Clinics keep telling us the same thing: after elbow surgery or a stroke, patients need the joint moved gently every day, and they stop coming in for it. I want a powered elbow rehabilitation brace they can wear at home, sitting or standing, with a helper nearby. Start with the left arm. It bends the elbow from straight to 135° at up to 25°/s, gives 5.9 N·m steadily and never more than 7, and carries a large man's forearm and hand (1.66 kg, centred 170 mm from the elbow). It has to run 2 hours on a charge at about 11 W. If the power goes, the arm must not drop.

It should fit upper arms up to 320 mm round and forearms up to 280. Forearm length needs at least 15 mm of setting, forearm rotation 130° in all, and the hand 25° to each side, all set by hand. Some patients only want a simple hand hold, so pack one as an alternative. Keep everything in the box under 1.8 kg, and the drive housing under 70 mm thick, or it catches on armchairs. Where moving parts close on each other, leave 25 mm for a finger, even at the mechanical end of travel. Stop keys on the brace must work even if the software hangs, and the helper wants a stop from across the room.

We'll build about 3,000 a year, and I need the factory cost near 120 dollars. We assemble in-house and buy from the usual trade: machinists, sheet metal and tube shops, foundries, extruders, plastics moulders and formers, 3D printing bureaus, board assemblers, and people who cut and sew textiles, foam and leather.

---

**What the arm asks of the drive**

The forearm and hand need 1.66 kg × 9.81 × 0.17 m = 2.8 N·m when level. With the splint's own weight and the start of each stroke I estimate 3.3 N·m. The 5.9 N·m rating leaves the rest for a stiff joint.

The 7 N·m limit sets the structural loads. At the wrist, 211.5 mm from the elbow, it is 7 / 0.2115 = 33 N. At the hand, about 290 mm out, it is 24 N. Everything from the hand to the upper arm has to carry these.

**One hinge, on the outer side**

A hinge on each side of the elbow would share the load, but the inner one would sit between arm and trunk. I use one hinge outside and accept the overhang. The limb's centre line lies 55.5 mm from the middle of the output bearing, so 33 N there tilts the hub with 1.8 N·m. A gearmotor's own bush should not take that alone. The hub therefore runs in a 6902 ball bearing, 15 × 28 × 7 mm, in a 6.35 mm aluminium drive plate. The bearing alone sets the hub's height, with 0.6 mm of end play to the shaft.

**A worm motor lying flat**

An inline planetary motor on the elbow axis is the obvious alternative. A motor of the size chosen is 52 mm long, and a 15 mm output shaft makes 67 mm before any gears, against 70 mm allowed. It would also need a brake. A right-angle worm gearmotor puts its 33 mm deep box on the axis and its 31.5 mm motor in the housing's tail. The housing comes out 61 mm thick.

The bought unit has a 670:1 ratio, turns at 8.3 rpm free on 12 V and stalls at 23.4 N·m and 6.5 A. That is about 3.7 N·m per ampere above idle. Without loss it would be 12 V / 0.87 rad/s = 13.8, so the gear is only 27 % efficient, and below 50 % it should lock itself. This saves the brake, which helps the cost. Rated torque takes about 1.8 A, and by the same figures a driver limit of 2.1 A stands for 7 N·m.

Free speed is 50°/s. With the pack down to 10 V, where the controller ends the charge, and 3.3 N·m on the arm, 50 × 10/12 − 50 × 3.3/23.4 = 35°/s remain, before losses in wires and driver.

**Ending the stroke three times**

A magnet on the shaft's rear end faces an angle sensor on the control board, so the controller reads the elbow after the gears and ends each stroke. A cam on the hub holds two limit switches closed. Each drops into a notch just past its end of the range and cuts the motor's current in that direction. Finally the cam's finger meets a 4 mm steel pin 5° beyond the range. At 7 N·m and a lever of 17.3 mm along the finger the pin takes 405 N.

The pause and power keys clear a latch by wire, which cuts the motor supply whatever the controller does. A bought 433 MHz remote gives the helper a stop key. Its receiver on the board decodes that key itself and clears the same latch by wire, because a stop through the controller would fail when the software hangs.

**Steel next to the elbow**

The output arm and the upper-arm bracket are 3.42 mm S355 sheet, laser-cut and bent at 6.5 mm inside radius. I estimate peaks of about 170 MPa in the arm and 240 MPa at a peg hole in the bracket, both to be tested. S235 would be at its yield there.

The forearm strut is screwed straight to the tapped output arm, bare metal on metal. Two M4 screws at 2.5 kN, 37 mm apart, hold 0.15 × 2,500 × 0.037 = 14 N·m by friction, twice the limit. No plastic lies in that joint to creep.

**Upper arm and battery**

An ABS shell with a 4 mm foam liner and one strap holds the upper arm. Between liner faces it is 88 mm wide, so a 320 mm arm is pressed to an oval of about 88 × 115 mm. The wing next to the trunk is cut back to keep a finger's gap to the forearm cuff at full bend.

Three 18650 cells of 3 Ah ride on the back of the shell. On the forearm the drive would have to swing them, and a cable would cross the elbow. A shoulder harness takes weight off the arm.

**Forearm, wrist and hand**

The strut is a die-cast A380 channel with 2 mm walls. It narrows from about 41 mm near the elbow to 23 mm at the wrist, which an extrusion could not do without machining. The wrist guide's tongue slides in its end and is fixed by two M3 screws, in 7 mm steps over 21 mm.

A closed wrist ring would need a hinge and latch. I use an open ring with a 46 mm mouth, about 43 mm between the liner's ends, so the wrist goes in edgewise. The ring turns on a 114° guide band. So short a band cannot hold the ring by wrapping, so lips on the ring reach over the band's foot. The ring is therefore two halves bonded round the guide. Ring, guide and hand support are PA6-GF30. The hand support sits on face teeth at 15° steps under one screw.

The simple hand hold is a bent aluminium cuff on a flat bar that takes the tongue's place in the strut.

**Processes at 3,000 a year**

Covers, shell, cuff, pack case and wrist parts should repeat often enough to pay for moulds, which the costing has to show, and moulding gives their bosses, lips and slots without further work. It asks for draft and for slides at the side holes. The plates stay laser-cut with simple bends, because their tooling cost is small. The hub is turned. Liners and tabs are die-cut; straps and webbings are cut by a laser that seals their edges. Motor, switches, sockets, bearing, remote and sleeve are bought as standard.

**Wiring**

One 65 mm round board carries keys, lamps, sensor, driver and radio on four 40 mm standoffs. Motor, supply and limit switches plug into two-, three- and four-way headers, so none fits another's place. Pack and charger plugs differ in size. The only outside lead runs from pack to housing, and nothing crosses the elbow.

**Building and servicing**

The hub, with its cam, centres the gearmotor before the gearbox screws are tightened. The drive then goes into the inner cover, followed by sockets, motor saddle, board, outer cover and film. Output arm, bracket, shell, pack, strut, cuff and wrist unit follow, and the soft parts come last. The pack is changed as a whole, by two screws reached through holes in the shell and its liner. Two cover screws lie under the panel film, so opening the housing costs a new film.

**Check against the brief**

- Range 0 to 135°: met, with stops at −5° and 140°.
- Speed 25°/s: met by calculation with the forearm's 3.3 N·m. At 5.9 N·m a pack down to 9 V would leave just under 25°/s before losses. The controller therefore ends the charge at 10 V, where 50 × 10/12 − 50 × 5.9/23.4 = 29°/s remain before losses. Wires, driver and the warming of the motor may then cost 0.9 V at most, to be measured. If they cost more, the charge must end above 10 V.
- 5.9 N·m rated: expected from the motor's figures. Its heating at that steady load is to be tested.
- 7 N·m limit: not shown even while the motor drives the arm, as 2.1 A leaves nothing for the spread of driver and gear. The current limit must be set lower, above the 1.8 A of rated torque, and tested against the torque of each drive. In a hard spasm the 7 N·m limit is missed, as there is no clutch yet.
- 1.66 kg payload: met, 3.3 N·m against 5.9.
- Two hours: 3 Ah × 11.1 V / 11 W = 3.0 h, less what stays unused below 10 V. To be tested. Cells of 2 Ah would give 2.0 h, with no reserve as they age.
- Holding without power: expected from the worm, to be tested. There is no quick release, so a hard spasm goes into straps, splint and gears, and there the 7 N·m limit is missed. A slip clutch between gearmotor shaft and hub must yield above 5.9 and by 7 N·m; its room, its cost and an angle sensor that follows the hub have to be worked out, and whether it stays within that narrow band as it wears has to be tested. The clutch and the reshaping for the finger gaps are not yet in the model below, and both hold up its release.
- Mass under 1.8 kg: about 1.7 kg estimated without the charger and the clutch, to be weighed with both. Only 0.1 kg is left for them, so the limit may be missed. Any excess must be saved in the drive plate, shell or flat bar.
- Housing under 70 mm: met as drawn, 61 mm. The clutch must thicken it by less than 9 mm.
- Arm sizes, and wear sitting and standing: to be tested on people. The forearm cuff has no width setting, and a 280 mm forearm is pressed to about 80 × 98 mm.
- Length 15 mm, rotation 130°, hand 25° each way: met with 21 mm, 152° and 30°. The screws need 2 mm and 1.5 mm hexagon keys. I have yet to ask you whether that counts as set by hand; if not, they must get knobs. At the longest setting the tongue lets the wrist twist by an estimated 4° under 33 N.
- Finger gaps of 25 mm: laid out for between shell and cuff and behind the straight elbow, to be measured at the stop pins. Missed where the output arm closes on the bracket and the shell's edge, at an estimated 15 mm, and where the strut nears the shell's outer wing, at about 20 mm. Output arm, bracket and shell must be reshaped there to leave 25 mm at the stop pins, and the peaks in the steel estimated again.
- Stop keys independent of software, and a remote stop: to be tested. Both clear the latch by wire, the remote's through its receiver's own decoder.
- Simple hand hold: packed, with its own bar; its fit to the hand is to be tested.
- 120 dollars: not costed. Parts, the moulds' share, assembly, clutch and charger have to be summed before release. The self-locking standard gearmotor, single board, simple plates and moulded covers serve it.
- The housing covers, shell, pack case, forearm cuff, strut and hand support are handed, so a right-arm brace needs its own moulds for them.

design.py (build123d, millimetres) builds the pieces and their assembly, and ends with product, the parts list, where each made piece names the folder of its shop programs. Its other words: bodies: what moves as one, the first standing still; joins: how the copies of a body hold; joints: a tree, each at 0 in the pose drawn; after: joints that move first; holds_by: the pair that keeps a setting, or hand, or load; loose: taken away before the rest moves; stops: copies that meet at the end of a range; followers: pushed along until they touch; cables: drawn only; order: each copy with the way it comes from, and how far; show: about six seconds of the product at work; stands: false if it is held, hung or bolted down; mounted: what a wall, door or bench holds; comes_out: pulls right out; beside: lies by the product; in_place: wound, tied or threaded where it sits; carries: the load of its use; yearly: how many are made in a year; spec: the ratings, loads, sizes and flows of such a product; turn: leaves its place by turning; drives: what moves each axis; tools: tool points with their payload; tolerances: datums, sizes and fits that matter, by piece. Part 1 of 3:

FILE: design.py
"""Powered elbow rehabilitation brace: a worm drive at the elbow, an upper-arm shell with battery pack and shoulder harness
a forearm splint with length setting, wrist ring and hand support, and the loose remote, sleeve and spare hand cuff."""
import functools
import math

from build123d import *


UP, DOWN = (Align.CENTER, Align.CENTER, Align.MIN), (Align.CENTER, Align.CENTER, Align.MAX)
FAR = 400  # beyond every piece

# The arm. The elbow axis is z; the upper arm points to +x, the forearm to +y.
ARM_Z = 56  # height of the limb's centre line
FOREARM_TURN = 10.3  # of the forearm from +y
FLEXED, ELBOW_TRAVEL = 80, 135  # flexion as drawn, and from straight to fully bent
STRUT_ROLL = 30  # the strut lies this far behind the top of the forearm
POST_ROLL = 42  # the wrist ring's post lies this far in front of it
PITCH = {2: 0.4, 3: 0.5, 4: 0.7}  # metric coarse

# Heights from the drive plate to the panel. The outer cover is screwed down on the board, so only its own pillars set the keys' play.
PLATE_Z, PLATE_T, STANDOFF_L, BOARD_T, SOLDER_T, KEY_SWITCH_H, KEY_PLAY = 116, 6.35, 40, 1.6, 0.1, 4.3, 0.1  # PLATE_Z: its upper face
PLATE_UNDER_Z, BOARD_Z = PLATE_Z - PLATE_T, PLATE_Z + STANDOFF_L
BOARD_TOP_Z = BOARD_Z + BOARD_T
FILM_Z, RECESS = BOARD_TOP_Z + SOLDER_T + KEY_SWITCH_H + KEY_PLAY, 0.7

# Drive housing. Control rows of each cover's curve: height, head radius, tail radius, axis to the tail's tip.
TOP_Z, SEAM_Z, BOTTOM_Z, WALL = FILM_Z + RECESS, 126, 101.85, 2.2
SEAM_ROW = (SEAM_Z, 43, 25, 105.5)
OUTER_ROWS = [SEAM_ROW, (142, 42.6, 24.5, 105), (TOP_Z - 6.5, 41.5, 22.5, 104.5), (TOP_Z - 4, 39.5, 18, 99), (TOP_Z - 2.5, 37.8, 21, 62), (TOP_Z - 1, 36.6, 29, 41)]
INNER_ROWS = [SEAM_ROW, (115, 42.6, 24.5, 105), (106, 41.8, 23, 103.5), (103, 40, 20, 95), (BOTTOM_Z, 38.5, 18, 84)]
CEILING_Z, FLOOR_Z = TOP_Z - 3, 103.65
DRAFT = 1.5
LIP_H, LIP_INSET, SEAM_GAP = 1.5, 1.15, 0.3  # lapped seam; its gap takes up the scatter of plate, standoffs and board
BLOCK_X, BLOCK_Y, BLOCK_TOP_Z, BLOCK_CORNER, BLOCK_EDGE, BLOCK_BLEND = (8, 50), (-53.5, 0), 140, 4, 3, 3  # side block for the sockets, blended into the housing
SOCKET_YS, SOCKET_D, SOCKET_FLATS, SOCKET_FLANGE, SOCKET_TAG_Y, SOCKET_TAG_END = (-38.5, -19), 8, 7, 11, 2, 14  # pack, charger; M8 x 0.75 panel sockets with two flats
BARRELS = [(5.5, 2.1), (3.5, 1.35)]  # DC plugs of the pack and the charger: neither goes into the other's socket
BEZEL_D, FILM_D, FILM_T = 72, 68.6, 0.254  # overlay film, 10 thou
KEY_FREE_D, KEY_RELIEF = 17, 0.6  # the film is free of the cover this far round each key: 3.6 N click a 1.3 N switch
KEY_CIRCLE, KEY_STEP, KEY_D, KEY_RIM_W, KEY_RIM_H = 21.6, 51.5, 13.4, 1.6, 0.45
KEYS = [(KEY_CIRCLE * math.cos(a), KEY_CIRCLE * math.sin(a)) for a in (math.radians(90 + KEY_STEP * k) for k in (2, 1, 0, -1, -2))]  # minus, pause, power, mode, plus
LAMP_PITCH, LAMP_TOP, LAMP_D, WINDOW_D, WINDOW_H = (7.2, 6.8), 11, 2.4, 3.2, 0.3
LAMPS = [(LAMP_PITCH[0] * column, LAMP_TOP - LAMP_PITCH[1] * row) for column in (-1, 0, 1) for row in range(column > 0, 4)]
GUIDE_WEB, MASK_T, MASK_HOLE = 1, 1.5, 3.6
TAIL_SCREWS, TAIL_SEAT_Z, SADDLE_TOP_Z = [(-15.5, -65), (15.5, -65)], 152.5, 150.7
PANEL_SCREWS, PANEL_SEAT_Z, PILLAR_D = [(-28, 6), (28, 6)], FILM_Z - 1.9, 8.4  # under the film
FRAME_SCREWS, SPIGOT_D, SPIGOT_H = [(-23, 18), (23, 18), (-26, -24), (26, -24)], 6, 1.2  # inner cover to plate
SPIGOTS, SPIGOT_SEAT_D, SPIGOT_SEAT_H = FRAME_SCREWS[:2], SPIGOT_D + 0.2, SPIGOT_H + 0.3  # these two tubes pilot the plate
SADDLE_SCREWS = [(-20.6, -57), (20.6, -57)]
VENT_AT, VENT_D, VENT_T, SOUND_HOLE_D = (0, -69), 16, 0.3, 2.5  # the buzzer's port lies in the tail, off the limb, under a membrane
SOUND_HOLES = [VENT_AT, *[(VENT_AT[0] + 4 * math.cos(a), VENT_AT[1] + 4 * math.sin(a)) for a in map(math.radians, range(0, 360, 60))]]
SOCKET_WALL_T, SOCKET_WALL_EDGE, SOCKET_WALL_PLAY = 2.6, 7.5, 0.15  # the sockets' wall rises from the inner cover into a notch of the outer, which lifts off
TUBE_D, TUBE_BORE, TUBE_END, BOSS_D, PILOT, CLEAR_3 = 9.4, 6.2, 2, 6, 2.3, 3.3  # screw tubes and bosses

# Drive
BOX_L, BOX_W, BOX_H, BOX_END, MOTOR_D, MOTOR_L = 58, 40, 33, 18, 31.5, 52
MOTOR_Z, MOTOR_END_Y = PLATE_Z + BOX_H / 2, BOX_END - BOX_L - MOTOR_L
MOTOR_TAG_X = 10.4
SHAFT_D, SHAFT_FLAT, FLAT_L, SHAFT_OUT, SHAFT_STUB, BOX_THREAD = 8, 7, 12, 15, 2, 6  # gearmotor's 8 mm D-shaft, its rear end, and the depth of the box's M4 threads
MAGNET_D, MAGNET_T, HOLDER_D, HOLDER_WEB, GLUE_GAP = 6, 2.5, 10.4, 0.5, 0.06  # the AS5048's own size of magnet, 0.9 under the chip
SHAFT_TOP_Z, HOLDER_FOOT = PLATE_Z + BOX_H + SHAFT_STUB, 0.4 - SHAFT_STUB
BOX_SCREWS = [(x, BOX_END - BOX_L / 2 + y) for x in (-15, 15) for y in (-24, 24)]
HUB_SINK = 6.8  # for ISO 10642 M3
BEARING_BORE, BEARING_D, BEARING_W, BEARING_SHOULDER, SHOULDER_BORE = 15, 28, 7, 1, 24  # 6902
BEARING_Z = PLATE_Z - BEARING_SHOULDER - BEARING_W
END_PLAY = 0.6  # from the hub to the shaft's washer, and to the end of its flat: only the bearing sets the hub's height
TIGHT, SHAFT_PLAY, DOWEL_D, SEAT_LEAD_IN = 0.02, 0.02, 3, 0.4  # TIGHT: interference of the pins and the bearing
HUB_Z = PLATE_Z - SHAFT_OUT  # face for the output arm
HUB_D, HUB_FLANGE, HUB_STEP_D, HUB_SPIGOT_D, HUB_SPIGOT_H, HUB_RECESS_D, HUB_RELIEF_D, HUB_CIRCLE = 30, 3.4, 18, 14, 2.8, 10, 8.5, 23
HUB_STEP_H, HUB_H = BEARING_Z - HUB_Z, BEARING_Z - HUB_Z + BEARING_W - 0.3
CAM_T, CAM_R, CAM_REACH, CAM_W, CAM_RAMP, CAM_DROP, CAM_NOTCH_L = 3.04, 15.8, 22.8, 8, 60, 2.4, 7
CAM_SWING = ELBOW_TRAVEL / 2  # to each side of the tail
CAM_TURN = 270 + CAM_SWING - FLEXED - FOREARM_TURN  # the finger's direction on the hub
HUB_SCREWS, HUB_DOWELS = ([(HUB_CIRCLE / 2 * math.cos(math.radians(CAM_TURN + a)), HUB_CIRCLE / 2 * math.sin(math.radians(CAM_TURN + a))) for a in turns]
                          for turns in (range(0, 360, 90), (-45, 45)))  # the dowels flank the finger: the cam fits one way round, and is the same either face up
STOP_D, STOP_CIRCLE, OVERRUN = 4, 18.3, 5  # OVERRUN: degrees from the working range's end to the stop pin
STOP_ANGLE = math.radians(CAM_SWING + OVERRUN) + math.asin((CAM_W + STOP_D) / 2 / STOP_CIRCLE)
STOPS = [(side * STOP_CIRCLE * math.sin(STOP_ANGLE), -STOP_CIRCLE * math.cos(STOP_ANGLE)) for side in (1, -1)]
# The cam's rim holds both limit switches closed. The controller ends each stroke; past that end one roller drops into a notch, and its switch opens.
# A switch is slid up to the rim in its slots until it clicks, and 0.28 further: the middle of its 0.55 of overtravel, with the rim true to 0.1.
# With a differential of 0.1 to 0.5 it opens 1 to 3.5 degrees past the range; at the stop pin its roller has dropped 0.4 more than it needs.
SWITCH_L, SWITCH_H, SWITCH_T, SWITCH_BELOW, SWITCH_PITCH, SWITCH_HINGE = 12.8, 6.5, 5.8, 1.5, 6.5, (-5.4, 5.3)
SWITCH_PIN_PITCH, SWITCH_PIN_L, SWITCH_TURN, SWITCH_SLOT_W, SWITCH_SET, NUT_PLATE_T = 5.08, 3.5, 30, 2.381, 1.2, 1.9  # SWITCH_SET: each way
ROLLER_D, ROLLER_AT = 4.8, (10.8, 3.4)  # from the hinge, along the lever
LEVER_FREE, LEVER_CLICKS, LEVER_BOTTOMS = 12.5, 5, 2  # its slopes; a degree is 0.19 at the roller
LEVER_HELD = (LEVER_CLICKS + LEVER_BOTTOMS) / 2
ROLLER_HELD, ROLLER_CLICKS = ((Pos(*SWITCH_HINGE) * Rot(0, 0, slope) * Pos(*ROLLER_AT)).position for slope in (LEVER_HELD, LEVER_CLICKS))
SWITCH_HEAD_D, SWITCH_HEAD_T, SWITCH_POCKET = 4, 0.5, 0.6  # the screws' flat heads lie in blind pockets of the inner cover's floor
SWITCH_PLAN = Rot(0, 0, 180 + SWITCH_TURN) * Pos(0, -CAM_R - ROLLER_D / 2) * Pos(-ROLLER_HELD)
SWITCHES = [Pos(0, 0, PLATE_UNDER_Z - SWITCH_T / 2) * Rot(0, flip, 0) * SWITCH_PLAN for flip in (180, 0)]  # straight, bent
SWITCH_SEATS = [Pos(*tuple(place.position)[:2]) * Rot(0, 0, side * SWITCH_TURN) for place, side in zip(SWITCHES, (-1, 1))]  # in plan, y outward
SWITCH_SCREWS = [seat * Pos(side * SWITCH_PITCH / 2, 0) for seat in SWITCH_SEATS for side in (-1, 1)]
BOARD_SCREWS, BOARD_D = [(-24.5, -14.5), (24.5, -14.5)], 65
STANDOFFS = BOARD_SCREWS + PANEL_SCREWS
HEADERS = {"motor": (2, (-27, -4.3), 270), "supply": (3, (27, -4.3), 90), "limit": (4, (0, 28), 180)}  # ways, place, turn: no plug fits another's header
HEADER_PITCH, HEADER_H, HEADER_MATED = 2.5, 7, 9.8  # JST XH
AERIAL_PAD, COIL_D, COIL_WIRE, COIL_TURNS, COIL_PITCH = (15.5, 25), 4.5, 0.6, 16, 1.2
SADDLE_Y, SADDLE_BORE, SADDLE_WALL = (-68.5, -53.5), 31.7, 2
BRACKET_SCREWS, SPACER_L = [(x, -44.5) for x in (3, 22, 41)], 10

# Upper arm
SHELL_BACK_Y, SHELL_FLAT, SHELL_R, SHELL_WALL = -28.5, 16, 43, 3
SHELL_FLARE, WING_FLARE = 1, 3  # inside and outside: the wings thicken to 4.4 at the strap's bars
SHELL_OUTLINE, SHELL_CORNER = [(45, SHELL_BACK_Y), (215, SHELL_BACK_Y), (191, 63), (76, 49.5)], 21
SHELL_SLOT, SHELL_SLOT_L, SHELL_SLOT_W, SHELL_SLOT_TURN = (130, 48), 57, 3.5, 6  # it leaves a bar of 6
# The wing inside the arm lies in one plane with the cuff's. It is cut back, so that a finger's 25 stay open between them even at the stop pin
UNDER_OUTLINE, UNDER_CORNER, UNDER_SLOT, UNDER_SLOT_L = [(38, -30), (222, -30), (194, 36), (98, 26)], 12, (128, 20.2), 49  # a bar of 7
SHELL_SCREWS_X, PACK_FIXINGS_X = (60, 146), (75, 160)  # shell into the tapped bracket; bracket into the pack
PEGS_X, PEG_D, PEG_H = (90, 132), 5, 1.5  # shell and pack each stand on two pegs in the bracket
FRONT_TAB, FRONT_TAB_TURN, REAR_TAB_X = (173, 50), -5, 187
REAR_BOSS_D, REAR_BOSS_H = 17, 15
POST_D, POST_HOLE, POST_HEAD, POST_HEAD_T = 5, 5.1, 10, 1.3  # M4 binding posts
LINER_T, STRAP_T, SLOT_W = 4, 2, 4
# The bracket ends short of the output arm, so that a finger's 25 stay open behind the straightened elbow even at the stop pin
BRACKET_T, BRACKET_R, BRACKET_ROOT, BRACKET_FLANGE = 3.42, 6.5, (-4, 66), -51  # sheet; bend radius; bend from, to; the flange's edge
BRACKET_TOP_Z = PLATE_UNDER_Z - SPACER_L
PACK_X, PACK_L, PACK_W, PACK_H, PACK_WALL, PACK_CORNER, PACK_EDGE = 103, 140, 43.4, 23, 2, 3.5, 3
CELL_D, CELL_L, CELL_ROW = 18.4, 65, 9.6  # 18650
CELLS = [(-0.5, -CELL_ROW, -1), (CELL_L + 0.5, -CELL_ROW, -1), (-16, CELL_ROW, 1)]  # each cell's minus end, and the way to its plus
PACK_SCREWS, PACK_LEAD_X, GUARD_AT, GUARD_SIZE = [(-62, 13.5), (62, 13.5)], -41, (-37, 8.5), (36, 14, 3)
PACK_DROP, PACK_BOSS_D, PACK_BOSS_TOP, PACK_INSERT_DEPTH = 5, 8.4, -3, 6.5  # its closed bosses stand beside the cells
PACK_COLLAR_D, PACK_COLLAR_H = 8.4, 0.8  # raised round the lid's screws
PACK_MOUNTS = [(x - PACK_X, PACK_DROP) for x in PACK_FIXINGS_X]
LEAD_D, RELIEF_NECK, PLUG_L, WIRE_D, STRIP_T = 3.5, 6, 31, 1.5, 0.2  # the leads are 22 AWG

# Forearm. Across (x), along (y) and outward (z) are taken under the strut, from the limb's centre line at the elbow.
STRUT_WALL, STRUT_LOW, STRUT_HIGH, STRUT_SKIRT, STRUT_FOOT, STRUT_DRAFT, STRUT_START, STRUT_END = 2, 43.5, 48.5, 35, 30, 2, (43.5, 58.5), 200
STRUT_ROWS = [(40, -27.4, 16.7, STRUT_LOW), (96, -17.7, 16.7, STRUT_LOW), (115, -14.8, 16.7, STRUT_LOW), (129, -12.7, 15.2, STRUT_LOW), (155, -11.3, 11.3, STRUT_HIGH), (205, -11.3, 11.3, STRUT_HIGH)]  # along, left, right, top
STRUT_SCREWS, STRUT_SLOT = [(-7, 65), (-3, 102)], (10, 88, 51, 3.5)  # slot: across, along, length, width
# The strut is screwed straight into the tapped output arm, bare metal on metal: two M4 at 2.5 kN hold 14 N m by friction. The cuff has screws of its own.
CUFF_ARM_SCREWS, CLEAR_4 = [(-4, 76), (-4, 91)], 4.5  # into the output arm
CUFF_SCREW, CUFF_BOSS_D, CUFF_TAP, CUFF_TAP_DRILL = (0, 147), 8, 5.5, 6.6  # blind in the strut, for the cuff's wrist end
HOLE_FIRST, HOLE_PITCH, HOLE_COUNT, HOLE_D, LENGTH_TRAVEL = 196, 7, 5, 3.4, 21
LENGTH_HOLES = [HOLE_FIRST - HOLE_PITCH * k for k in range(HOLE_COUNT)]
TONGUE_HOLES = [HOLE_FIRST - HOLE_PITCH * k for k in range(2, HOLE_COUNT + 1)]
TONGUE_W, TONGUE_T, TONGUE_END = 18, 4.5, 156.5
ARM_FACE, ARM_T, ARM_R, ARM_DISC, ARM_RELIEF = STRUT_LOW - STRUT_WALL, 3.42, BRACKET_R, 17, 7
CUFF_FACE, CUFF_WALL, CUFF_Y, CUFF_CORNER, CUFF_LINER_T = ARM_FACE - ARM_T, 3.6, (56, 155), 16, 3
CUFF_KNEE, CUFF_PATH, CUFF_LIP = -12, [(17, 68, 18), (21, 108, 46)], 7  # outer face: run, turn, radius; 80 across inside its liner
CUFF_REACH, CUFF_LOBE = 5.5, (18, 116)  # of the far wing, from the knee: at the strap, where it clears the shell; at the wrist end, and from where
CUFF_SLOTS = [(-3, 85.5, 46), (9, 131, 22)]  # from the knee, along, length
RING_Y, RING_W, RING_BORE, RING_WALL, RING_R, RING_FLANGE, RING_LIP, RING_HALF, RING_END_WALL = 211.5, 31, 34, 2.4, 41.5, 2, 2.2, 137, 4  # its mouth is 46
RING_LAP, RING_GLUE, RING_PLAY = 4, 0.1, 0.3
# A thicker far flange and two rounded gussets lead the hand's 24 N from the post into the barrel, at 31 MPa at most
FAR_FLANGE, GUSSET_W, GUSSET_H, GUSSET_R, GUSSET_L, GUSSET_T = 4.2, 18, 4.5, 11, 14, 3.7
RING_FACES = {-1: RING_W / 2, 1: RING_W / 2 - RING_FLANGE + FAR_FLANGE}  # of the near half and the far one, from the ring's middle
BAND_R, BAND_W, BAND_WALL, BAND_HALF, FOOT_T, LOCK_Y = 47, 22, 2.4, 57, 2.2, 3.5
FOOT_R = RING_BORE + RING_WALL + RING_PLAY + 0.1
RING_SWING = RING_HALF - RING_END_WALL - BAND_HALF
PIVOT_Y, POST_W, POST_FACE, POST_T, POST_NOSE, POST_SHOULDER, HAND_SWING = 243, 18, 40.5, 4.2, 8.6, 5.2, 30
LUG_R, LUG_T, NECK_Y = 10.5, 4.4, (9, 13.3)
NECK_TOP, NECK_FOOT, NECK_FOOT_Z, NECK_LEAN, NECK_BLEND = (-8.7, 7.8), (-9.4, 10), 18, 0.03, 4  # across, under the lug and at its foot
TOOTH_STEP, TOOTH_RS, TOOTH_W, TOOTH_H, TOOTH_FLANK, TOOTH_PLAY = 15, (6, 8.3), 1.1, 0.6, 30, 0.02  # face teeth between post and lug
PALM_CENTRE, PALM_R, PALM_WALL, PALM_END, PALM_SKIN_EDGE, PALM_EDGE = (-9, 3), 26.8, 3.6, 82, 1.6, 0.8  # the edges' radii, on the skin's side and outside
PALM_WING_Y, PALM_TIP_R = 36.5, 4  # both wings begin here
PALM_OUTLINE = [(-7, 9.9, 3), (58, 9.9, 6), (84, 32, 12), (132, 19.5, 6), (147, PALM_WING_Y, 2), (162, PALM_WING_Y, PALM_TIP_R), (160.5, 58, 30), (149, 76, 10), (72, 81, 80), (-34, 67, 12),
                (-60, 51, 30), (-73, PALM_WING_Y, PALM_TIP_R), (-9, PALM_WING_Y, 3)]  # degrees round the barrel from the lug's side, along, corner radius
DISH_AT, DISH_W, DISH_L, DISH_TURN, DISH_DEPTH = (-29.2, 46.5), 4.2, 15, -11, 0.9
WRIST_LINER_T, WRIST_LINER_W = 3, 28

# Loose things
REMOTE_AT, REMOTE_TURN, REMOTE_SIZE, REMOTE_SEAM = (155, 148), -1, (37, 87, 14), 6
REMOTE_PLATE, REMOTE_KEY, REMOTE_KEY_YS, REMOTE_LAMP_Y, AERIAL_AT = (28, 63, 2), (12.4, 10.6), (23.5, 11, -1.5), 31.3, (-12.5, 9)
BAR_AT, BAR_TURN, BAR_W, BAR_L, BAR_T, BAR_SCREW_YS, BAR_HOLE_Y = (73.5, 89), 1.7, 15, 173, 4.76, (21, 41), 164
HAND_CUFF_T, HAND_CUFF_W, HAND_CUFF_OUT, HAND_CUFF_PATH, HAND_CUFF_LIP = 1.9, 45, 26, [(57, 50, 4), (16, 130, 16)], 19
SLEEVE_AT, SLEEVE_TURN = (279, 203), 149.5
SLEEVE_ROWS = [(-3, -44, 46, 5), (20, -45, 44, 5), (55, -47, 42, 5), (92, -49, 40, 5.5), (125, -49, 39, 6), (158, -48, 46, 7), (192, -42, 48, 8)]  # along, edge, edge, height
SLEEVE_MOUTHS = [[(191, -44), (183, 9), (175, 27), (155, 50)], [(191, -50), (163, -14), (141, 16), (116, 46)]]  # of the lower layer, and of the upper
SLEEVE_FOLD_Z, HEM_W, HEM_T = 2.6, 5, 0.8


# Sheet pieces are a flat blank and a path of bends: run before the bend, angle, inner radius and, if any, the skew of its line.
def k_factor(radius, t):
    return 0.38 if radius <= t else 0.43 if radius <= 3 * t else 0.5


def allowance(angle, radius, t):
    return math.radians(abs(angle)) * (radius + t * k_factor(radius, t))


def bends_along(path, t, heading=0):
    """A strip's bends as (where each starts, its heading, angle, radius), and the strip's length up to the end of the last."""
    bends, x = [], 0
    for run, angle, radius, skew in ((*step, 0)[:4] for step in path):
        x += run
        bends.append(((x * math.cos(math.radians(heading)), 0), heading + skew, angle, radius))
        x += allowance(angle, radius, t) / math.cos(math.radians(skew))
    return bends, x


def swung(angle, radius, t, share=1.0):
    hinge = t + radius if angle > 0 else -radius
    return Pos(0, 0, hinge) * Rot(0, -angle * share, 0) * Pos(-allowance(angle, radius, t) * share, 0, -hinge)


def strip_end(path, t, last):
    """Where a strip ends, a run of last after its bends."""
    bends, length = bends_along(path, t)
    place = Location()
    for at, heading, angle, radius in bends:
        line = Pos(*at) * Rot(0, 0, heading)
        place = place * line * swung(angle, radius, t) * line.inverse()
    return place * Pos(length + last, 0)


def formed(blank, t, *chains):
    """The blank, t thick, bent along each chain of bends."""
    half_plane = Pos(3 * FAR, 0) * Face.make_rect(6 * FAR, 6 * FAR)
    base, solids = blank.face(), []
    for chain in chains:
        place, rest = Location(), base
        for k, (at, heading, angle, radius) in enumerate(chain):
            line, length = Pos(*at) * Rot(0, 0, heading), allowance(angle, radius, t)
            here = line.inverse() * rest
            beyond = min((here & half_plane).faces(), key=lambda f: f.distance_to((0, 0, 0)))
            stays = line * (here - beyond).face()
            if k:
                solids.append(place * Solid.extrude(stays, (0, 0, t)))
            else:
                base = stays
            steps = max(6, round(abs(angle) / 4))
            sections, spans = [], []
            for i in range(steps + 1):
                x = length * i / steps
                probe = min(max(x, 1e-6), length - 1e-6)
                across = Compound((beyond & Edge.make_line((probe, -FAR), (probe, FAR))).edges()).bounding_box()
                y0, y1 = across.min.Y, across.max.Y
                spans.append((round(y0, 3), round(y1, 3)))
                sections.append(swung(angle, radius, t, i / steps) * Wire.make_polygon([(x, y0, 0), (x, y1, 0), (x, y1, t), (x, y0, t)]))
            hinge = Axis((0, 0, t + radius), (0, -1, 0)) if angle > 0 else Axis((0, 0, -radius), (0, 1, 0))
            solids.append(place * line * (Solid.revolve(Face(sections[0]), abs(angle), hinge) if len(set(spans)) == 1 else Solid.make_loft(sections)))
            rest = line * (beyond & Pos(length, 0) * half_plane).face()
            place = place * line * swung(angle, radius, t) * line.inverse()
        solids.append(place * Solid.extrude(rest, (0, 0, t)))
    return Solid.extrude(base, (0, 0, t)).fuse(*solids, tol=1e-4)


def strip(path, t, width, last, corner=2, start=0):
    with BuildSketch() as blank:
        with Locations((start, 0)):
            RectangleRounded(bends_along(path, t)[1] + last - start, width, corner, align=(Align.MIN, Align.CENTER))
    return blank.sketch


def rounded(points, radius):
    """A polygon with round corners; radius is one for all, or one for each."""
    with BuildSketch() as outline:
        with BuildLine():
            FilletPolyline(*points, radius=radius, close=True)
        make_face()
    return outline.face() if outline.face().normal_at().Z > 0 else -outline.face()


def drafted(face, z0, z1, draft=DRAFT):
    """The face at z0, narrowing toward z1."""
    face = face if face.normal_at().Z * (z1 - z0) > 0 else -face
    return Solid.extrude_taper(Pos(0, 0, z0) * face, (0, 0, z1 - z0), draft)


def peg(d, z0, z1, draft=0.6):
    """A round boss or core pin, d across at z1 and widening back to z0."""
    plane, length = Plane((0, 0, z0), z_dir=(0, 0, z1 - z0)), abs(z1 - z0)
    return Solid.make_cone(d / 2 + length * math.tan(math.radians(draft)), d / 2, length, plane) if draft else Solid.make_cylinder(d / 2, length, plane)


def pegs(points, d, z0, z1, draft=0.6):
    return [Pos(x, y) * peg(d, z0, z1, draft) for x, y in points]


def rib(a, b, z0, z1, t=1.3):
    """A drafted rib from a to b, t thick at its crest z1."""
    a, b = Vector(a), Vector(b)
    grow = 2 * abs(z1 - z0) * math.tan(math.radians(0.6))
    foot = Pos((a + b) / 2) * Rot(0, 0, math.degrees(math.atan2(b.Y - a.Y, b.X - a.X))) * Face.make_rect((b - a).length + grow, t + grow)
    return drafted(foot, z0, z1, 0.6)


# ---------------------------------------------------------------- drive housing
def teardrop(z, head, tail, tip, inset=0):
    lean = math.asin((head - tail) / (tip - tail))
    c, s = math.cos(lean), math.sin(lean)
    (x0, y0), (x1, y1) = ((head - inset) * c, -(head - inset) * s), ((tail - inset) * c, tail - tip - (tail - inset) * s)
    return Wire([Edge.make_three_point_arc((x0, y0, z), (0, head - inset, z), (-x0, y0, z)), Edge.make_line((-x0, y0, z), (-x1, y1, z)),
                 Edge.make_three_point_arc((-x1, y1, z), (0, inset - tip, z), (x1, y1, z)), Edge.make_line((x1, y1, z), (x0, y0, z))])


def teardrop_body(rows, steps=14):
    """A loft along the Bezier curve of the control rows."""
    n = len(rows) - 1
    weights = [[math.comb(n, k) * (i / steps) ** k * (1 - i / steps) ** (n - k) for k in range(n + 1)] for i in range(steps + 1)]
    return Solid.make_loft([teardrop(*(sum(w * size for w, size in zip(share, column)) for column in zip(*rows))) for share in weights])


def block_outline(inset):
    (x0, x1), (y0, y1) = BLOCK_X, BLOCK_Y
    return rounded([(x0, y0 + inset), (x1 - inset, y0 + inset), (x1 - inset, y1 - inset), (x0, y1 - inset)], BLOCK_CORNER - inset)


def side_block(inset, z):
    with BuildPart() as block:
        add(drafted(block_outline(inset), SEAM_Z, z))
        fillet(block.edges().filter_by_position(Axis.Z, z - 0.1, z + 0.1), BLOCK_EDGE - inset)
    return block.solid()


def seam_land(inset, z0, z1):
    """The outline at the seam, set in by inset."""
    with BuildPart() as land:
        with BuildSketch(Plane.XY.offset(z0)):
            add([Face(teardrop(0, *SEAM_ROW[1:], inset)), block_outline(inset)])
        extrude(amount=z1 - z0, dir=(0, 0, 1))
    return land.solid()


@functools.cache
def cover_skin(outer):
    rows = OUTER_ROWS if outer else INNER_ROWS
    with BuildPart() as skin:
        add(teardrop_body(rows))
        add(side_block(0, BLOCK_TOP_Z) if outer else drafted(block_outline(0), SEAM_Z, BOTTOM_Z))
        fillet(skin.edges(Select.NEW), BLOCK_BLEND)
        if outer:
            add(peg(BEZEL_D, TOP_Z - 2, TOP_Z, 3))
            fillet(skin.faces().sort_by(Axis.Z)[-1].edges(), 0.6)
        else:
            fillet(skin.faces().sort_by(Axis.Z)[0].edges(), BLOCK_EDGE)
    return skin.solid()


@functools.cache
def cover_room(outer, share=1):
    """The room behind that share of the side wall."""
    rows, end = (OUTER_ROWS, CEILING_Z) if outer else (INNER_ROWS, FLOOR_Z)
    sink = [(rows[-1][0] - end) * min(k / 3, 1) ** 2 for k in range(len(rows))]
    with BuildPart() as room:
        add(teardrop_body([(z - drop, *sizes, share * (WALL - 0.3 * abs(drop))) for (z, *sizes), drop in zip(rows, sink)]))
        add(side_block(share * WALL, BLOCK_TOP_Z - share * WALL if outer else FLOOR_Z))
    return room.solid()


def socket_holes():
    """Each has two flats, which keep its socket from turning."""
    with BuildPart() as holes:
        with BuildSketch(Plane.YZ.offset(BLOCK_X[1] + 1)):
            with Locations(*[(y, SEAM_Z) for y in SOCKET_YS]):
                Circle(SOCKET_D / 2 + 0.1)
            with Locations((0, SEAM_Z)):
                Rectangle(FAR, SOCKET_FLATS + 0.1, mode=Mode.INTERSECT)
        extrude(amount=-SOCKET_WALL_T - 1.5)
    return holes.solids()


def socket_wall(play, x0, x1, foot):
    """The wall round both sockets, from the height foot up, and from x0 to x1."""
    top = SEAM_Z + SOCKET_WALL_EDGE + play
    lean = (top - foot) * math.tan(math.radians(DRAFT))
    y0, y1 = SOCKET_YS[0] - SOCKET_WALL_EDGE - play, SOCKET_YS[1] + SOCKET_WALL_EDGE + play
    return Solid.extrude(Plane.YZ.offset(x0) * rounded([(y0 - lean, foot), (y1 + lean, foot), (y1, top), (y0, top)], [0, 0, *[3 + play] * 2]), (x1 - x0, 0, 0))


def socket_notch():
    return socket_wall(SOCKET_WALL_PLAY, BLOCK_X[1] - 5, BLOCK_X[1] + 1, SEAM_Z - 1)


def outer_cover_openings():
    """What opens to the outside: the film's recess, key and lamp holes and the sunk screw seats."""
    reliefs = [Pos(x, y, FILM_Z - KEY_RELIEF) * Solid.make_cone(KEY_D / 2, KEY_FREE_D / 2, KEY_RELIEF) for x, y in KEYS]
    return [peg(FILM_D + 0.4, TOP_Z + 1, FILM_Z, 3), *reliefs, *pegs(KEYS, KEY_D, TOP_Z, CEILING_Z, 2), *pegs(LAMPS, LAMP_D + 0.2, TOP_Z, CEILING_Z),
            *pegs(PANEL_SCREWS, TUBE_BORE, TOP_Z, PANEL_SEAT_Z), *pegs(PANEL_SCREWS, CLEAR_3, PANEL_SEAT_Z, BOARD_TOP_Z),
            *pegs(TAIL_SCREWS, 5.2, TOP_Z, TAIL_SEAT_Z, 1.5), *pegs(TAIL_SCREWS, 2.6, TAIL_SEAT_Z, SADDLE_TOP_Z)]


def make_outer_cover():
    with BuildPart() as inside:
        add(cover_room(True))
        add(pegs(PANEL_SCREWS, PILLAR_D, TOP_Z, BOARD_TOP_Z, 2) + pegs(TAIL_SCREWS, PILLAR_D, TOP_Z, SADDLE_TOP_Z, 2), mode=Mode.SUBTRACT)
    with BuildPart() as cover:
        add(cover_skin(True))
        add(inside.part, mode=Mode.SUBTRACT)
        add(seam_land(LIP_INSET - 0.1, SEAM_Z - 1, SEAM_Z + LIP_H), mode=Mode.SUBTRACT)
        add([*outer_cover_openings(), socket_notch()], mode=Mode.SUBTRACT)
    return cover.part


SCREW_TUBES = [(FRAME_SCREWS, PLATE_UNDER_Z), (SADDLE_SCREWS, SEAM_Z)]


def inner_cover_openings():
    holes = [peg(HUB_D + 1.5, BOTTOM_Z - 1, FLOOR_Z), *pegs(BRACKET_SCREWS, 8.5, BOTTOM_Z - 1, FLOOR_Z), *pegs(SOUND_HOLES, SOUND_HOLE_D, BOTTOM_Z - 1, FLOOR_Z)]
    for points, top in SCREW_TUBES:
        holes += pegs(points, TUBE_BORE, BOTTOM_Z - 1, top - TUBE_END, 0.55) + pegs(points, CLEAR_3, top - TUBE_END, top + SPIGOT_H)
    return holes


def switch_pockets():
    with BuildSketch() as pocket:
        RectangleRounded(SWITCH_PITCH + SWITCH_HEAD_D + 1, 2 * SWITCH_SET + SWITCH_HEAD_D + 1, SWITCH_HEAD_D / 2)
    return [seat * drafted(pocket.face(), FLOOR_Z, FLOOR_Z - SWITCH_POCKET, 10) for seat in SWITCH_SEATS]


def make_inner_cover():
    cradle_y = SADDLE_SCREWS[0][1]
    with BuildPart() as inside:
        add(cover_room(False))
        add(seam_land(WALL, SEAM_Z, SEAM_Z + 2 * LIP_H))
        for points, top in SCREW_TUBES:
            add(pegs(points, TUBE_D, BOTTOM_Z, top), mode=Mode.SUBTRACT)
        add(pegs(SPIGOTS, SPIGOT_D - 0.1, PLATE_UNDER_Z, PLATE_UNDER_Z + SPIGOT_H, 2.5), mode=Mode.SUBTRACT)
        add(rib((-30, cradle_y), (30, cradle_y), BOTTOM_Z, SEAM_Z - 3) - motor_room(), mode=Mode.SUBTRACT)
        add(switch_pockets())
    with BuildPart() as wall:  # square outside, where the flanges bear
        add(socket_wall(0, BLOCK_X[1] - 5, BLOCK_X[1], FLOOR_Z - 0.5))
        with BuildSketch(Plane.XZ):
            top, foot, back, lean = SEAM_Z + SOCKET_WALL_EDGE + 1, SEAM_Z - SOCKET_WALL_EDGE, BLOCK_X[1] - SOCKET_WALL_T, math.tan(math.radians(0.55))
            Polygon((back + (top - SEAM_Z) * lean, top), (back + (FLOOR_Z - 1 - SEAM_Z) * lean, FLOOR_Z - 1), (BLOCK_X[1] - 2, FLOOR_Z - 1), (BLOCK_X[1], foot), (BLOCK_X[1], top), align=None)
        extrude(amount=FAR, both=True, mode=Mode.INTERSECT)
    with BuildPart() as cover:
        add(cover_skin(False))
        add(seam_land(-1, SEAM_Z - SEAM_GAP, SEAM_Z + 1) - seam_land(LIP_INSET, SEAM_Z - 1, SEAM_Z + 2), mode=Mode.SUBTRACT)
        add(seam_land(LIP_INSET, SEAM_Z, SEAM_Z - SEAM_GAP + LIP_H))
        add(inside.part, mode=Mode.SUBTRACT)
        add(wall.part)
        add([*inner_cover_openings(), *socket_holes()], mode=Mode.SUBTRACT)
    return cover.part


def make_vent_membrane():
    with BuildPart() as membrane:
        Cylinder(VENT_D / 2, VENT_T, align=UP)
    return membrane.part


def motor_room():
    return Pos(0, BOX_END - BOX_L, MOTOR_Z) * Rot(90, 0, 0) * Solid.make_cylinder(SADDLE_BORE / 2, MOTOR_L)


def saddle_arch(r, lean):
    with BuildPart() as arch:
        with BuildSketch(Plane.XZ.offset(40)):
            with BuildLine():
                ThreePointArc((-r, MOTOR_Z), (0, MOTOR_Z + r), (r, MOTOR_Z))
                Polyline((r, MOTOR_Z), (r + lean, SEAM_Z), (-r - lean, SEAM_Z), (-r, MOTOR_Z))
            make_face()
        extrude(amount=40)
    return arch.solid()


def make_saddle():  # bridges the motor and takes the tail screws
    with BuildPart() as saddle:
        add(saddle_arch(SADDLE_BORE / 2 + SADDLE_WALL, 0.2))
        add(drafted(Pos(0, sum(SADDLE_Y) / 2) * Face.make_rect(50, SADDLE_Y[1] - SADDLE_Y[0] + 1), SEAM_Z, TOP_Z, 1), mode=Mode.INTERSECT)
        add(pegs(TAIL_SCREWS, 4.8, SEAM_Z, SADDLE_TOP_Z) + pegs(SADDLE_SCREWS, BOSS_D - 0.4, SEAM_Z, SEAM_Z + 10.5))
        add(saddle_arch(SADDLE_BORE / 2, 0.2), mode=Mode.SUBTRACT)
        add(pegs(TAIL_SCREWS, 1.7, SADDLE_TOP_Z, SADDLE_TOP_Z - 6.2) + pegs(SADDLE_SCREWS, PILOT - 0.1, SEAM_Z, SEAM_Z + 8.7), mode=Mode.SUBTRACT)
    return saddle.part


def key_rim(z):
    """The ridge embossed round a key, standing on z."""
    with BuildPart() as rim:
        with BuildSketch(Plane.XZ):
            r = KEY_D / 2
            Polygon((r - KEY_RIM_W, z), (r, z), (r - KEY_RIM_H, z + KEY_RIM_H), (r - KEY_RIM_W + KEY_RIM_H, z + KEY_RIM_H), align=None)
        revolve(axis=Axis.Z)
    return rim.solid()


def lamp_window(z):
    """The clear window embossed over a lamp, standing on z."""
    return Pos(0, 0, z) * Solid.make_cone(WINDOW_D / 2, WINDOW_D / 2 - WINDOW_H, WINDOW_H)


def make_panel_film():  # one closed sheet of clear film; its back is printed dark, but for the windows
    with BuildPart() as film:
        Cylinder(FILM_D / 2, FILM_T, align=UP)
        with Locations(*LAMPS):
            add(lamp_window(FILM_T))
            add(lamp_window(0), mode=Mode.SUBTRACT)
        with Locations(*KEYS):
            add(key_rim(FILM_T))
            add(key_rim(0), mode=Mode.SUBTRACT)
    return film.part


def lamp_field():
    (dx, dy), edge = LAMP_PITCH, 4.8
    left, right, top, foot = -dx - edge, dx + edge, LAMP_TOP + edge, LAMP_TOP - 3 * dy - edge
    return rounded([(left, foot), (right, foot), (right, top - dy), (edge, top - dy), (edge, top), (left, top)], 1.5)


def make_light_guide():  # its tips stand in the film's windows
    with BuildPart() as guide:
        extrude(lamp_field(), GUIDE_WEB, dir=(0, 0, 1))
        add(pegs(LAMPS, LAMP_D, GUIDE_WEB, GUIDE_WEB + FILM_Z + WINDOW_H / 2 - CEILING_Z))
    return guide.part


def mask_blank():
    with BuildSketch() as blank:
        add(lamp_field())
        with Locations(*LAMPS):
            Circle(MASK_HOLE / 2, mode=Mode.SUBTRACT)
    return blank.sketch


def make_light_mask():
    with BuildPart() as mask:
        extrude(mask_blank(), MASK_T, dir=(0, 0, 1))
    return mask.part


def header_pins(name):
    ways, centre, turn = HEADERS[name]
    return [tuple((Pos(*centre) * Rot(0, 0, turn) * Pos((k - (ways - 1) / 2) * HEADER_PITCH, 0)).position)[:2] for k in range(ways)]


def make_control_board():
    with BuildPart() as board:
        Cylinder(BOARD_D / 2, BOARD_T, align=UP)
        for points, d in ((STANDOFFS, 3.2), ([pin for name in HEADERS for pin in header_pins(name)], 1), ([AERIAL_PAD], 0.7)):
            with Locations(*points):
                Hole(d / 2)
    return board.part


# ---------------------------------------------------------------- drive
def plate_blank():
    side = [(32, -28), (33, 10), (28, 22), (17, 27.5), (5, 34)]
    with BuildSketch() as blank:
        add(rounded([(-22, -50), (46, -50), (46, -38), *side, *[(-x, y) for x, y in side[::-1]], (-22, -33)], 3))
        Circle(SHOULDER_BORE / 2 - 0.5, mode=Mode.SUBTRACT)
        with Locations((0, -29)):
            RectangleRounded(17, 16, 5, mode=Mode.SUBTRACT)
    return blank.sketch


def make_drive_plate():  # z = 0 is its underside
    with BuildPart() as plate:
        extrude(plate_blank(), PLATE_T, dir=(0, 0, 1))
        Hole(SHOULDER_BORE / 2)
        Cylinder((BEARING_D - TIGHT) / 2, PLATE_T - BEARING_SHOULDER, align=UP, mode=Mode.SUBTRACT)  # 6902 seat, N7
        Cone(BEARING_D / 2 + SEAT_LEAD_IN, BEARING_D / 2 - SEAT_LEAD_IN, 2 * SEAT_LEAD_IN, align=UP, mode=Mode.SUBTRACT)
        for points, d in ((BOX_SCREWS, 4.5), (STANDOFFS + FRAME_SCREWS, 3), (STOPS, STOP_D - TIGHT), (BRACKET_SCREWS, 4)):  # the gearbox floats on its screws until the hub has centred it
            with Locations(*points):
                Hole(d / 2)
        with Locations(*SPIGOTS):
            Cylinder(SPIGOT_SEAT_D / 2, SPIGOT_SEAT_H, align=UP, mode=Mode.SUBTRACT)
        with BuildSketch():
            with Locations(*SWITCH_SCREWS):
                SlotCenterToCenter(2 * SWITCH_SET, SWITCH_SLOT_W, rotation=90)
        extrude(amount=PLATE_T, mode=Mode.SUBTRACT)
    return plate.part


NUT_PLATE_HOLES = [(side * SWITCH_PITCH / 2, 0) for side in (-1, 1)]


def nut_plate_blank():
    with BuildSketch() as blank:
        RectangleRounded(SWITCH_PITCH + 6, 6, 1.5)
    return blank.sketch


def make_nut_plate():  # lies on the drive plate, over a limit switch's slots
    with BuildPart() as plate:
        extrude(nut_plate_blank(), NUT_PLATE_T)
        with Locations(*NUT_PLATE_HOLES):
            Hole(2 / 2)  # M2
    return plate.part


def make_magnet_holder():  # centres the magnet and keeps it off the steel; z = 0 is the shaft's end
    socket, pocket, foot, top = (SHAFT_D + GLUE_GAP) / 2, (MAGNET_D + GLUE_GAP) / 2, HOLDER_FOOT, HOLDER_WEB + MAGNET_T - 0.5
    with BuildPart() as holder:
        with BuildSketch(Plane.XZ):
            Polygon((socket + 0.3, foot), (HOLDER_D / 2, foot), (HOLDER_D / 2 - 0.1, HOLDER_WEB), (pocket + 1.3, top), (pocket + 0.3, top), (pocket, top - 0.3), (pocket, HOLDER_WEB),
                    (pocket - 0.5, HOLDER_WEB), (pocket - 0.5, 0), (socket, 0), (socket, foot + 0.3), align=None)
        revolve(axis=Axis.Z)
    return holder.part


def d_bore():
    """For the gearmotor's D-shaft; the flat looks along +y."""
    with BuildSketch() as bore:
        Circle(SHAFT_D / 2 + SHAFT_PLAY)
        with Locations((0, SHAFT_FLAT - SHAFT_D / 2 + SHAFT_PLAY)):
            Rectangle(SHAFT_D, SHAFT_D, align=(Align.CENTER, Align.MIN), mode=Mode.SUBTRACT)
    return bore.sketch


JOURNAL_D = BEARING_BORE + 0.01  # m5
HUB_PROFILE = [(HUB_SPIGOT_D / 2 - 0.4, -HUB_SPIGOT_H), (HUB_SPIGOT_D / 2, 0.4 - HUB_SPIGOT_H), (HUB_SPIGOT_D / 2, 0), (HUB_D / 2, 0), (HUB_D / 2, HUB_FLANGE), (HUB_STEP_D / 2, HUB_FLANGE),
               (HUB_STEP_D / 2, HUB_STEP_H), (JOURNAL_D / 2, HUB_STEP_H), (JOURNAL_D / 2, HUB_H - 0.5), (JOURNAL_D / 2 - 0.5, HUB_H)]


def make_hub():
    with BuildPart() as hub:
        with BuildSketch(Plane.XZ):
            Polygon((0, END_PLAY), (HUB_RECESS_D / 2, END_PLAY), (HUB_RECESS_D / 2, -HUB_SPIGOT_H), *HUB_PROFILE,
                    (HUB_RELIEF_D / 2, HUB_H), (HUB_RELIEF_D / 2, FLAT_L - END_PLAY), (0, FLAT_L - END_PLAY), align=None)
        revolve(axis=Axis.Z)
        extrude(d_bore(), HUB_H, both=True, mode=Mode.SUBTRACT)
        with Locations(*HUB_SCREWS):
            Hole(3 / 2)  # M3
        with Locations(*HUB_DOWELS):
            Hole((DOWEL_D - TIGHT) / 2)
    return hub.part


def cam_blank():
    roller = (Rot(0, 0, CAM_SWING - 270) * SWITCH_PLAN * Pos(ROLLER_CLICKS)).position  # the bent limit's, at the end of the working range: it lies on the notch's brink
    behind = math.acos((CAM_R ** 2 + roller.length ** 2 - (ROLLER_D / 2) ** 2) / (2 * CAM_R * roller.length))
    run = 1 / math.tan(math.radians(CAM_RAMP))
    with BuildSketch() as notch:
        with Locations(Rot(0, 0, math.degrees(math.atan2(roller.Y, roller.X) - behind)) * Pos(CAM_R, 0)):
            add(rounded([(1, -run), (-CAM_DROP, CAM_DROP * run), (-CAM_DROP, CAM_NOTCH_L), (1, CAM_NOTCH_L)], [0, 1, 0, 0]))
    with BuildSketch() as blank:
        Circle(CAM_R)
        Rectangle(CAM_REACH, CAM_W, align=(Align.MIN, Align.CENTER))
        Circle(CAM_REACH, mode=Mode.INTERSECT)
        add([notch.sketch, notch.sketch.mirror(Plane.XZ)], mode=Mode.SUBTRACT)
        Circle(HUB_STEP_D / 2 + 0.1, mode=Mode.SUBTRACT)
    return Rot(0, 0, CAM_TURN) * blank.sketch


def make_cam():
    with BuildPart() as cam:
        extrude(cam_blank(), CAM_T, dir=(0, 0, 1))
        with Locations(*HUB_DOWELS):
            Hole((DOWEL_D - TIGHT) / 2)
    return cam.part


ARM_SETBACK = (ARM_R + ARM_T) * math.tan(math.radians(STRUT_ROLL / 2))
ARM_KNEE = (HUB_Z - ARM_Z - ARM_FACE * math.cos(math.radians(STRUT_ROLL))) / math.sin(math.radians(STRUT_ROLL))  # across, where its two planes meet
ARM_BEND_X = ARM_KNEE * math.cos(math.radians(STRUT_ROLL)) - ARM_FACE * math.sin(math.radians(STRUT_ROLL)) + ARM_SETBACK
ARM_BEND_Y = (ARM_DISC + 2 * ARM_RELIEF + 0.2, 53)
ARM_RELIEF_X = ARM_BEND_X + ARM_RELIEF + 0.1  # the relief's round end lies clear of the bend

ARM_BENDS = [((ARM_BEND_X, sum(ARM_BEND_Y) / 2), 180, -STRUT_ROLL, ARM_R)]

ARM_TAPS = [Pos(0, 0, ARM_Z - HUB_Z + ARM_T) * Rot(0, -STRUT_ROLL, 0) * Pos(x, y, ARM_FACE) for x, y in STRUT_SCREWS + CUFF_ARM_SCREWS]  # on its outer face, z outward


def arm_flat(across, along):
    """Where a point under the strut lies in the output arm's blank."""
    return ARM_BEND_X - allowance(STRUT_ROLL, ARM_R, ARM_T) - ARM_KNEE + ARM_SETBACK + across, along


def arm_blank():
    y0, y1 = ARM_BEND_Y
    with BuildSketch() as blank:
        add(rounded([(-ARM_DISC, ARM_DISC), (-ARM_DISC, -ARM_DISC), (15, -ARM_DISC), (31, 26), (4, y1), arm_flat(12, y1), arm_flat(5, 62), arm_flat(5, 110), arm_flat(-11, 110),
                     arm_flat(-20, y1), arm_flat(-20, 42), arm_flat(-4, y0), (ARM_RELIEF_X, y0), (ARM_RELIEF_X, ARM_DISC)],
                    [13, 16, 16, 18, 3, 4, 10, 5, 5, 10, 8, 8, ARM_RELIEF, ARM_RELIEF]))
        Circle(HUB_SPIGOT_D / 2 + 0.1, mode=Mode.SUBTRACT)
    return blank.sketch


def make_output_arm():
    with BuildPart() as arm:
        add(formed(arm_blank(), ARM_T, ARM_BENDS))
        with Locations(*[Location((x, y, 0), (180, 0, 0)) for x, y in HUB_SCREWS]):
            CounterSinkHole(3.4 / 2, HUB_SINK / 2, ARM_T, 90)
        with Locations(*HUB_DOWELS):
            Cylinder((DOWEL_D + 0.1) / 2, ARM_T, align=UP, mode=Mode.SUBTRACT)
        with Locations(*ARM_TAPS):
            Hole(4 / 2, ARM_T + 1)  # M4
    return arm.part


def make_gearbox():  # z = 0 is the mounting face, with the shaft pointing down
    with BuildPart() as box:
        with BuildSketch():
            with Locations((0, BOX_END - BOX_L / 2)):
                RectangleRounded(BOX_W, BOX_L, 3)
        extrude(amount=BOX_H)
        with BuildSketch(Plane.XY.offset(2)):
            with Locations((0, BOX_END - BOX_L / 2)):
                RectangleRounded(BOX_W, BOX_L, 3)
                RectangleRounded(BOX_W - 0.8, BOX_L - 0.8, 2.6, mode=Mode.SUBTRACT)
        extrude(amount=0.4, mode=Mode.SUBTRACT)  # joint above the lid, which has the mounting face
        Cylinder(13 / 2, 1, align=DOWN)  # bronze bush
        Hole(SHAFT_D / 2 + 0.05)
        with Locations(*BOX_SCREWS):
            Cylinder(4 / 2, BOX_THREAD + 1, align=UP, mode=Mode.SUBTRACT)
    return box.part


def make_motor():
    with BuildPart() as motor:
        with Locations(Location((0, BOX_END - BOX_L, BOX_H / 2), (90, 0, 0))):
            Cylinder(MOTOR_D / 2, MOTOR_L, align=UP)
            fillet(motor.faces().sort_by(Axis.Y)[0].edges(), 1.5)
            Cylinder(6.3, MOTOR_L + 2.4, align=UP)  # rear bearing
    return motor.part


def make_motor_tags():
    with BuildPart() as tags:
        with Locations(*[(x, MOTOR_END_Y - 2.5, BOX_H / 2) for x in (-MOTOR_TAG_X, MOTOR_TAG_X)]):
            Box(0.5, 5, 2.8)
            Cylinder(0.6, 3, rotation=(0, 90, 0), mode=Mode.SUBTRACT)
    return tags.part


def make_motor_capacitor():  # across the tags, behind the rear bearing
    with BuildPart() as capacitor:
        with Locations((0, MOTOR_END_Y - 4.2, BOX_H / 2)):
            Cylinder(2.5, 2.4, rotation=(90, 0, 0))
            fillet(capacitor.edges().filter_by(GeomType.CIRCLE), 0.9)
            Cylinder(0.25, 2 * MOTOR_TAG_X - 0.5, rotation=(0, 90, 0))  # leads
    return capacitor.part


def make_output_shaft():
    with BuildPart() as shaft:
        with Locations((0, 0, -SHAFT_OUT)):
            Cylinder(SHAFT_D / 2, SHAFT_OUT + BOX_H + SHAFT_STUB, align=UP)
            chamfer(shaft.edges().filter_by(GeomType.CIRCLE), 0.4)
            Cylinder(4 / 2, 9, align=UP, mode=Mode.SUBTRACT)
        with Locations((0, SHAFT_FLAT, FLAT_L - SHAFT_OUT)):
            Box(SHAFT_D, SHAFT_D, SHAFT_OUT, align=DOWN, mode=Mode.SUBTRACT)
    return shaft.part


def make_switch_case():
    with BuildPart() as case:
        with Locations((0, SWITCH_H / 2 - SWITCH_BELOW)):
            Box(SWITCH_L, SWITCH_H, SWITCH_T)
        chamfer(case.edges().filter_by(Axis.Z), 0.4)
        with GridLocations(SWITCH_PITCH, 0, 2, 1):
            Hole(2.1 / 2)
        with Locations((-1.5, SWITCH_H - SWITCH_BELOW - 1.4)):
            Box(2.5, 2.8, 1.7, mode=Mode.SUBTRACT)  # plunger's guide
        with Locations(SWITCH_HINGE):
            Cylinder(0.65, 3.4, mode=Mode.SUBTRACT)
    return case.part


def make_switch_lever():
    reach, rise = ROLLER_AT
    with BuildPart() as lever:
        with Locations(Pos(*SWITCH_HINGE) * Rot(0, 0, LEVER_HELD)):
            Cylinder(0.6, 3.2)
            Box(reach, 0.3, 3.2, align=(Align.MIN, Align.CENTER, Align.CENTER))
            with Locations((reach, rise / 2 + 0.3, 1.45), (reach, rise / 2 + 0.3, -1.45)):
                Box(2, rise + 0.9, 0.3)  # ears
            with Locations(ROLLER_AT):
                Cylinder(ROLLER_D / 2, 2.6)
                Cylinder(0.6, 3.6)
        with Locations(Location((-1.5, 3.4, 0), (-90, 0, 0))):
            Cylinder(0.8, 2, align=UP)  # plunger
    return lever.part


def make_switch_pins():
    with BuildPart() as pins:
        with Locations((0, -SWITCH_BELOW - SWITCH_PIN_L / 2)):
            with GridLocations(SWITCH_PIN_PITCH, 0, 3, 1):
                Box(0.5, SWITCH_PIN_L, 1.2)
    return pins.part


def make_header(ways):  # JST XH, hanging under z = 0
    span = (ways - 1) * HEADER_PITCH
    with BuildPart() as header:
        with Locations((0, 0.5)):
            Box(span + 4.9, 5.75, HEADER_H, align=DOWN)
        with Locations((0, 0.5, -2)):
            Box(span + 3.4, 4.25, HEADER_H, align=DOWN, mode=Mode.SUBTRACT)
            with Locations((-span / 2, -2.5), (span / 2, -2.5)):
                Box(1.4, 1, HEADER_H, align=DOWN, mode=Mode.SUBTRACT)  # keyways
        with GridLocations(HEADER_PITCH, 0, ways, 1):
            Box(0.64, 0.64, 3.4, align=UP)
    return header.part


def make_header_plug(ways):
    span = (ways - 1) * HEADER_PITCH
    with BuildPart() as plug:
        with Locations((0, 0.5, -2)):
            Box(span + 3.3, 4.15, HEADER_MATED - 2, align=DOWN)
            with Locations((-span / 2, -2.3), (span / 2, -2.3)):
                Box(1.2, 0.7, HEADER_H - 1, align=DOWN)  # keys
        with Locations((0, 0.5, -HEADER_MATED)):
            Box(span + 4.8, 4.15, 1, align=UP)
    return plug.part


def make_aerial():  # 433 MHz helical spring, hanging under z = 0
    r, drop = (COIL_D - COIL_WIRE) / 2, 1.5
    with BuildPart() as aerial:
        with BuildLine() as coil:
            Helix(COIL_PITCH, COIL_TURNS * COIL_PITCH, r, center=(-r, 0, -drop), direction=(0, 0, -1))
        with BuildSketch(Plane(coil.line @ 0, z_dir=coil.line % 0)):
            Circle(COIL_WIRE / 2)
        sweep(path=coil.line, is_frenet=True)
        with Locations((0, 0, -drop - 0.4)):
            Cylinder(COIL_WIRE / 2 + 0.02, drop + BOARD_T + 1.2, align=UP)  # tinned leg
    return aerial.part


def make_socket(barrel, pin_d):  # z = 0 is the panel's face
    with BuildPart() as socket:
        Cylinder(SOCKET_D / 2, 8, align=DOWN)
        Box(SOCKET_FLATS, SOCKET_D, 8, align=DOWN, mode=Mode.INTERSECT)
        Cylinder(SOCKET_FLANGE / 2, 1.5, align=UP)
        chamfer(socket.edges().sort_by(Axis.Z)[-1], 0.5)
        Cylinder(3.3, 11, align=DOWN)
        with Locations((0, 0, -8.5)):
            Cylinder((barrel + 0.1) / 2, 10, align=UP, mode=Mode.SUBTRACT)
            Cylinder((pin_d - 0.1) / 2, 8, align=UP)
        with Locations(*[(0, side * SOCKET_TAG_Y, -SOCKET_TAG_END) for side in (-1, 1)]):
            Box(2, 0.4, 3, align=UP)  # solder tags; each joint gets a shrink sleeve
    return socket.part


def make_dc_plug():  # z = 0 is the shoulder behind its barrel
    outer, inner = (d / 2 for d in BARRELS[0])
    with BuildPart() as plug:
        with BuildSketch(Plane.XZ):
            Polygon((inner, 0), (inner, -9.5), (outer, -9.5), (outer, 0), (4.2, 0), (4.2, 3), (3.9, 18), (2.3, PLUG_L), (0, PLUG_L), (0, 0), align=None)
            with Locations(*[(3.6 - 0.3 * k, 20 + 2.4 * k) for k in range(4)]):
                Rectangle(1.6, 1, mode=Mode.SUBTRACT)  # ribbed relief
        revolve(axis=Axis.Z)
    return plug.part


# ---------------------------------------------------------------- upper arm
def shell_trough(inset):
    """The solid that the shell wraps, along x; z = 0 is the limb's mid-plane."""
    flare = SHELL_FLARE if inset else WING_FLARE
    with BuildPart() as trough:
        with BuildSketch(Plane.YZ):
            with BuildLine():
                back = Line((SHELL_BACK_Y + inset, 0), (SHELL_BACK_Y + inset, SHELL_FLAT / 2))
                arc = JernArc(back @ 1, (0, 1), SHELL_R - inset, flare - 90)
                wing = PolarLine(arc @ 1, 100, flare)
                Polyline(wing @ 1, ((wing @ 1).X, 0), back @ 0)
            make_face()
            mirror(about=Plane.XZ)
        extrude(amount=FAR)
    return trough.solid()


def wing_z(y, inset=0):
    """Height of the shell's outer or inner face over the mid-plane, out on a wing."""
    flare = math.radians(SHELL_FLARE if inset else WING_FLARE)
    return SHELL_FLAT / 2 + (SHELL_R - inset) / math.cos(flare) + (y - SHELL_BACK_Y - SHELL_R) * math.tan(flare)


def shell_wing_holes():
    """The strap slot and tab post's hole of the wing outside the arm, and the slot of the one inside it."""
    with BuildSketch() as upper:
        with Locations(SHELL_SLOT):
            SlotOverall(SHELL_SLOT_L, SHELL_SLOT_W, rotation=SHELL_SLOT_TURN)
        with Locations(FRONT_TAB):
            Circle(POST_HOLE / 2 + 0.1)
    with BuildSketch() as under:
        with Locations(UNDER_SLOT):
            SlotOverall(UNDER_SLOT_L, SHELL_SLOT_W, rotation=SHELL_SLOT_TURN)
    return upper.sketch, under.sketch


SHELL_BACK = Location((0, SHELL_BACK_Y, 0), (90, 0, 0))  # z outward


def rear_boss(inset):
    return SHELL_BACK * Pos(REAR_TAB_X, 0) * peg(REAR_BOSS_D - 2 * inset, -1 - 1.5 * inset, REAR_BOSS_H - inset, 3)


def make_shell():
    with BuildSketch() as cut_back:
        Rectangle(2 * FAR, 2 * FAR)
        add(rounded(UNDER_OUTLINE, [0, 0, SHELL_CORNER, UNDER_CORNER]), mode=Mode.SUBTRACT)
    with BuildPart() as shell:
        add(shell_trough(0))
        extrude(rounded(SHELL_OUTLINE, [0, 0, SHELL_CORNER, SHELL_CORNER]), ARM_Z, both=True, mode=Mode.INTERSECT)
        extrude(cut_back.sketch, ARM_Z, dir=(0, 0, -1), mode=Mode.SUBTRACT)
        add(rear_boss(0))
        add([shell_trough(SHELL_WALL), rear_boss(SHELL_WALL)], mode=Mode.SUBTRACT)
        for holes, side in zip(shell_wing_holes(), (1, -1)):
            extrude(holes, ARM_Z, dir=(0, 0, side), mode=Mode.SUBTRACT)
        with Locations(SHELL_BACK):
            add(pegs([(x, 0) for x in PEGS_X], PEG_D - 0.2, 0, PEG_H, 4))
            for xs, d in ((SHELL_SCREWS_X, 4.5), (PACK_FIXINGS_X, 7), ([REAR_TAB_X], POST_HOLE)):  # the pack's screws pass right through
                with Locations(*[(x, 0) for x in xs]):
                    Hole(d / 2)
    return shell.part


SHELL_LINER_PATH = [(SHELL_FLAT / 2, 90 - SHELL_FLARE, SHELL_R - SHELL_WALL - LINER_T)]
SHELL_LINER_BENDS = [bends_along(SHELL_LINER_PATH, LINER_T, heading)[0] for heading in (0, 180)]
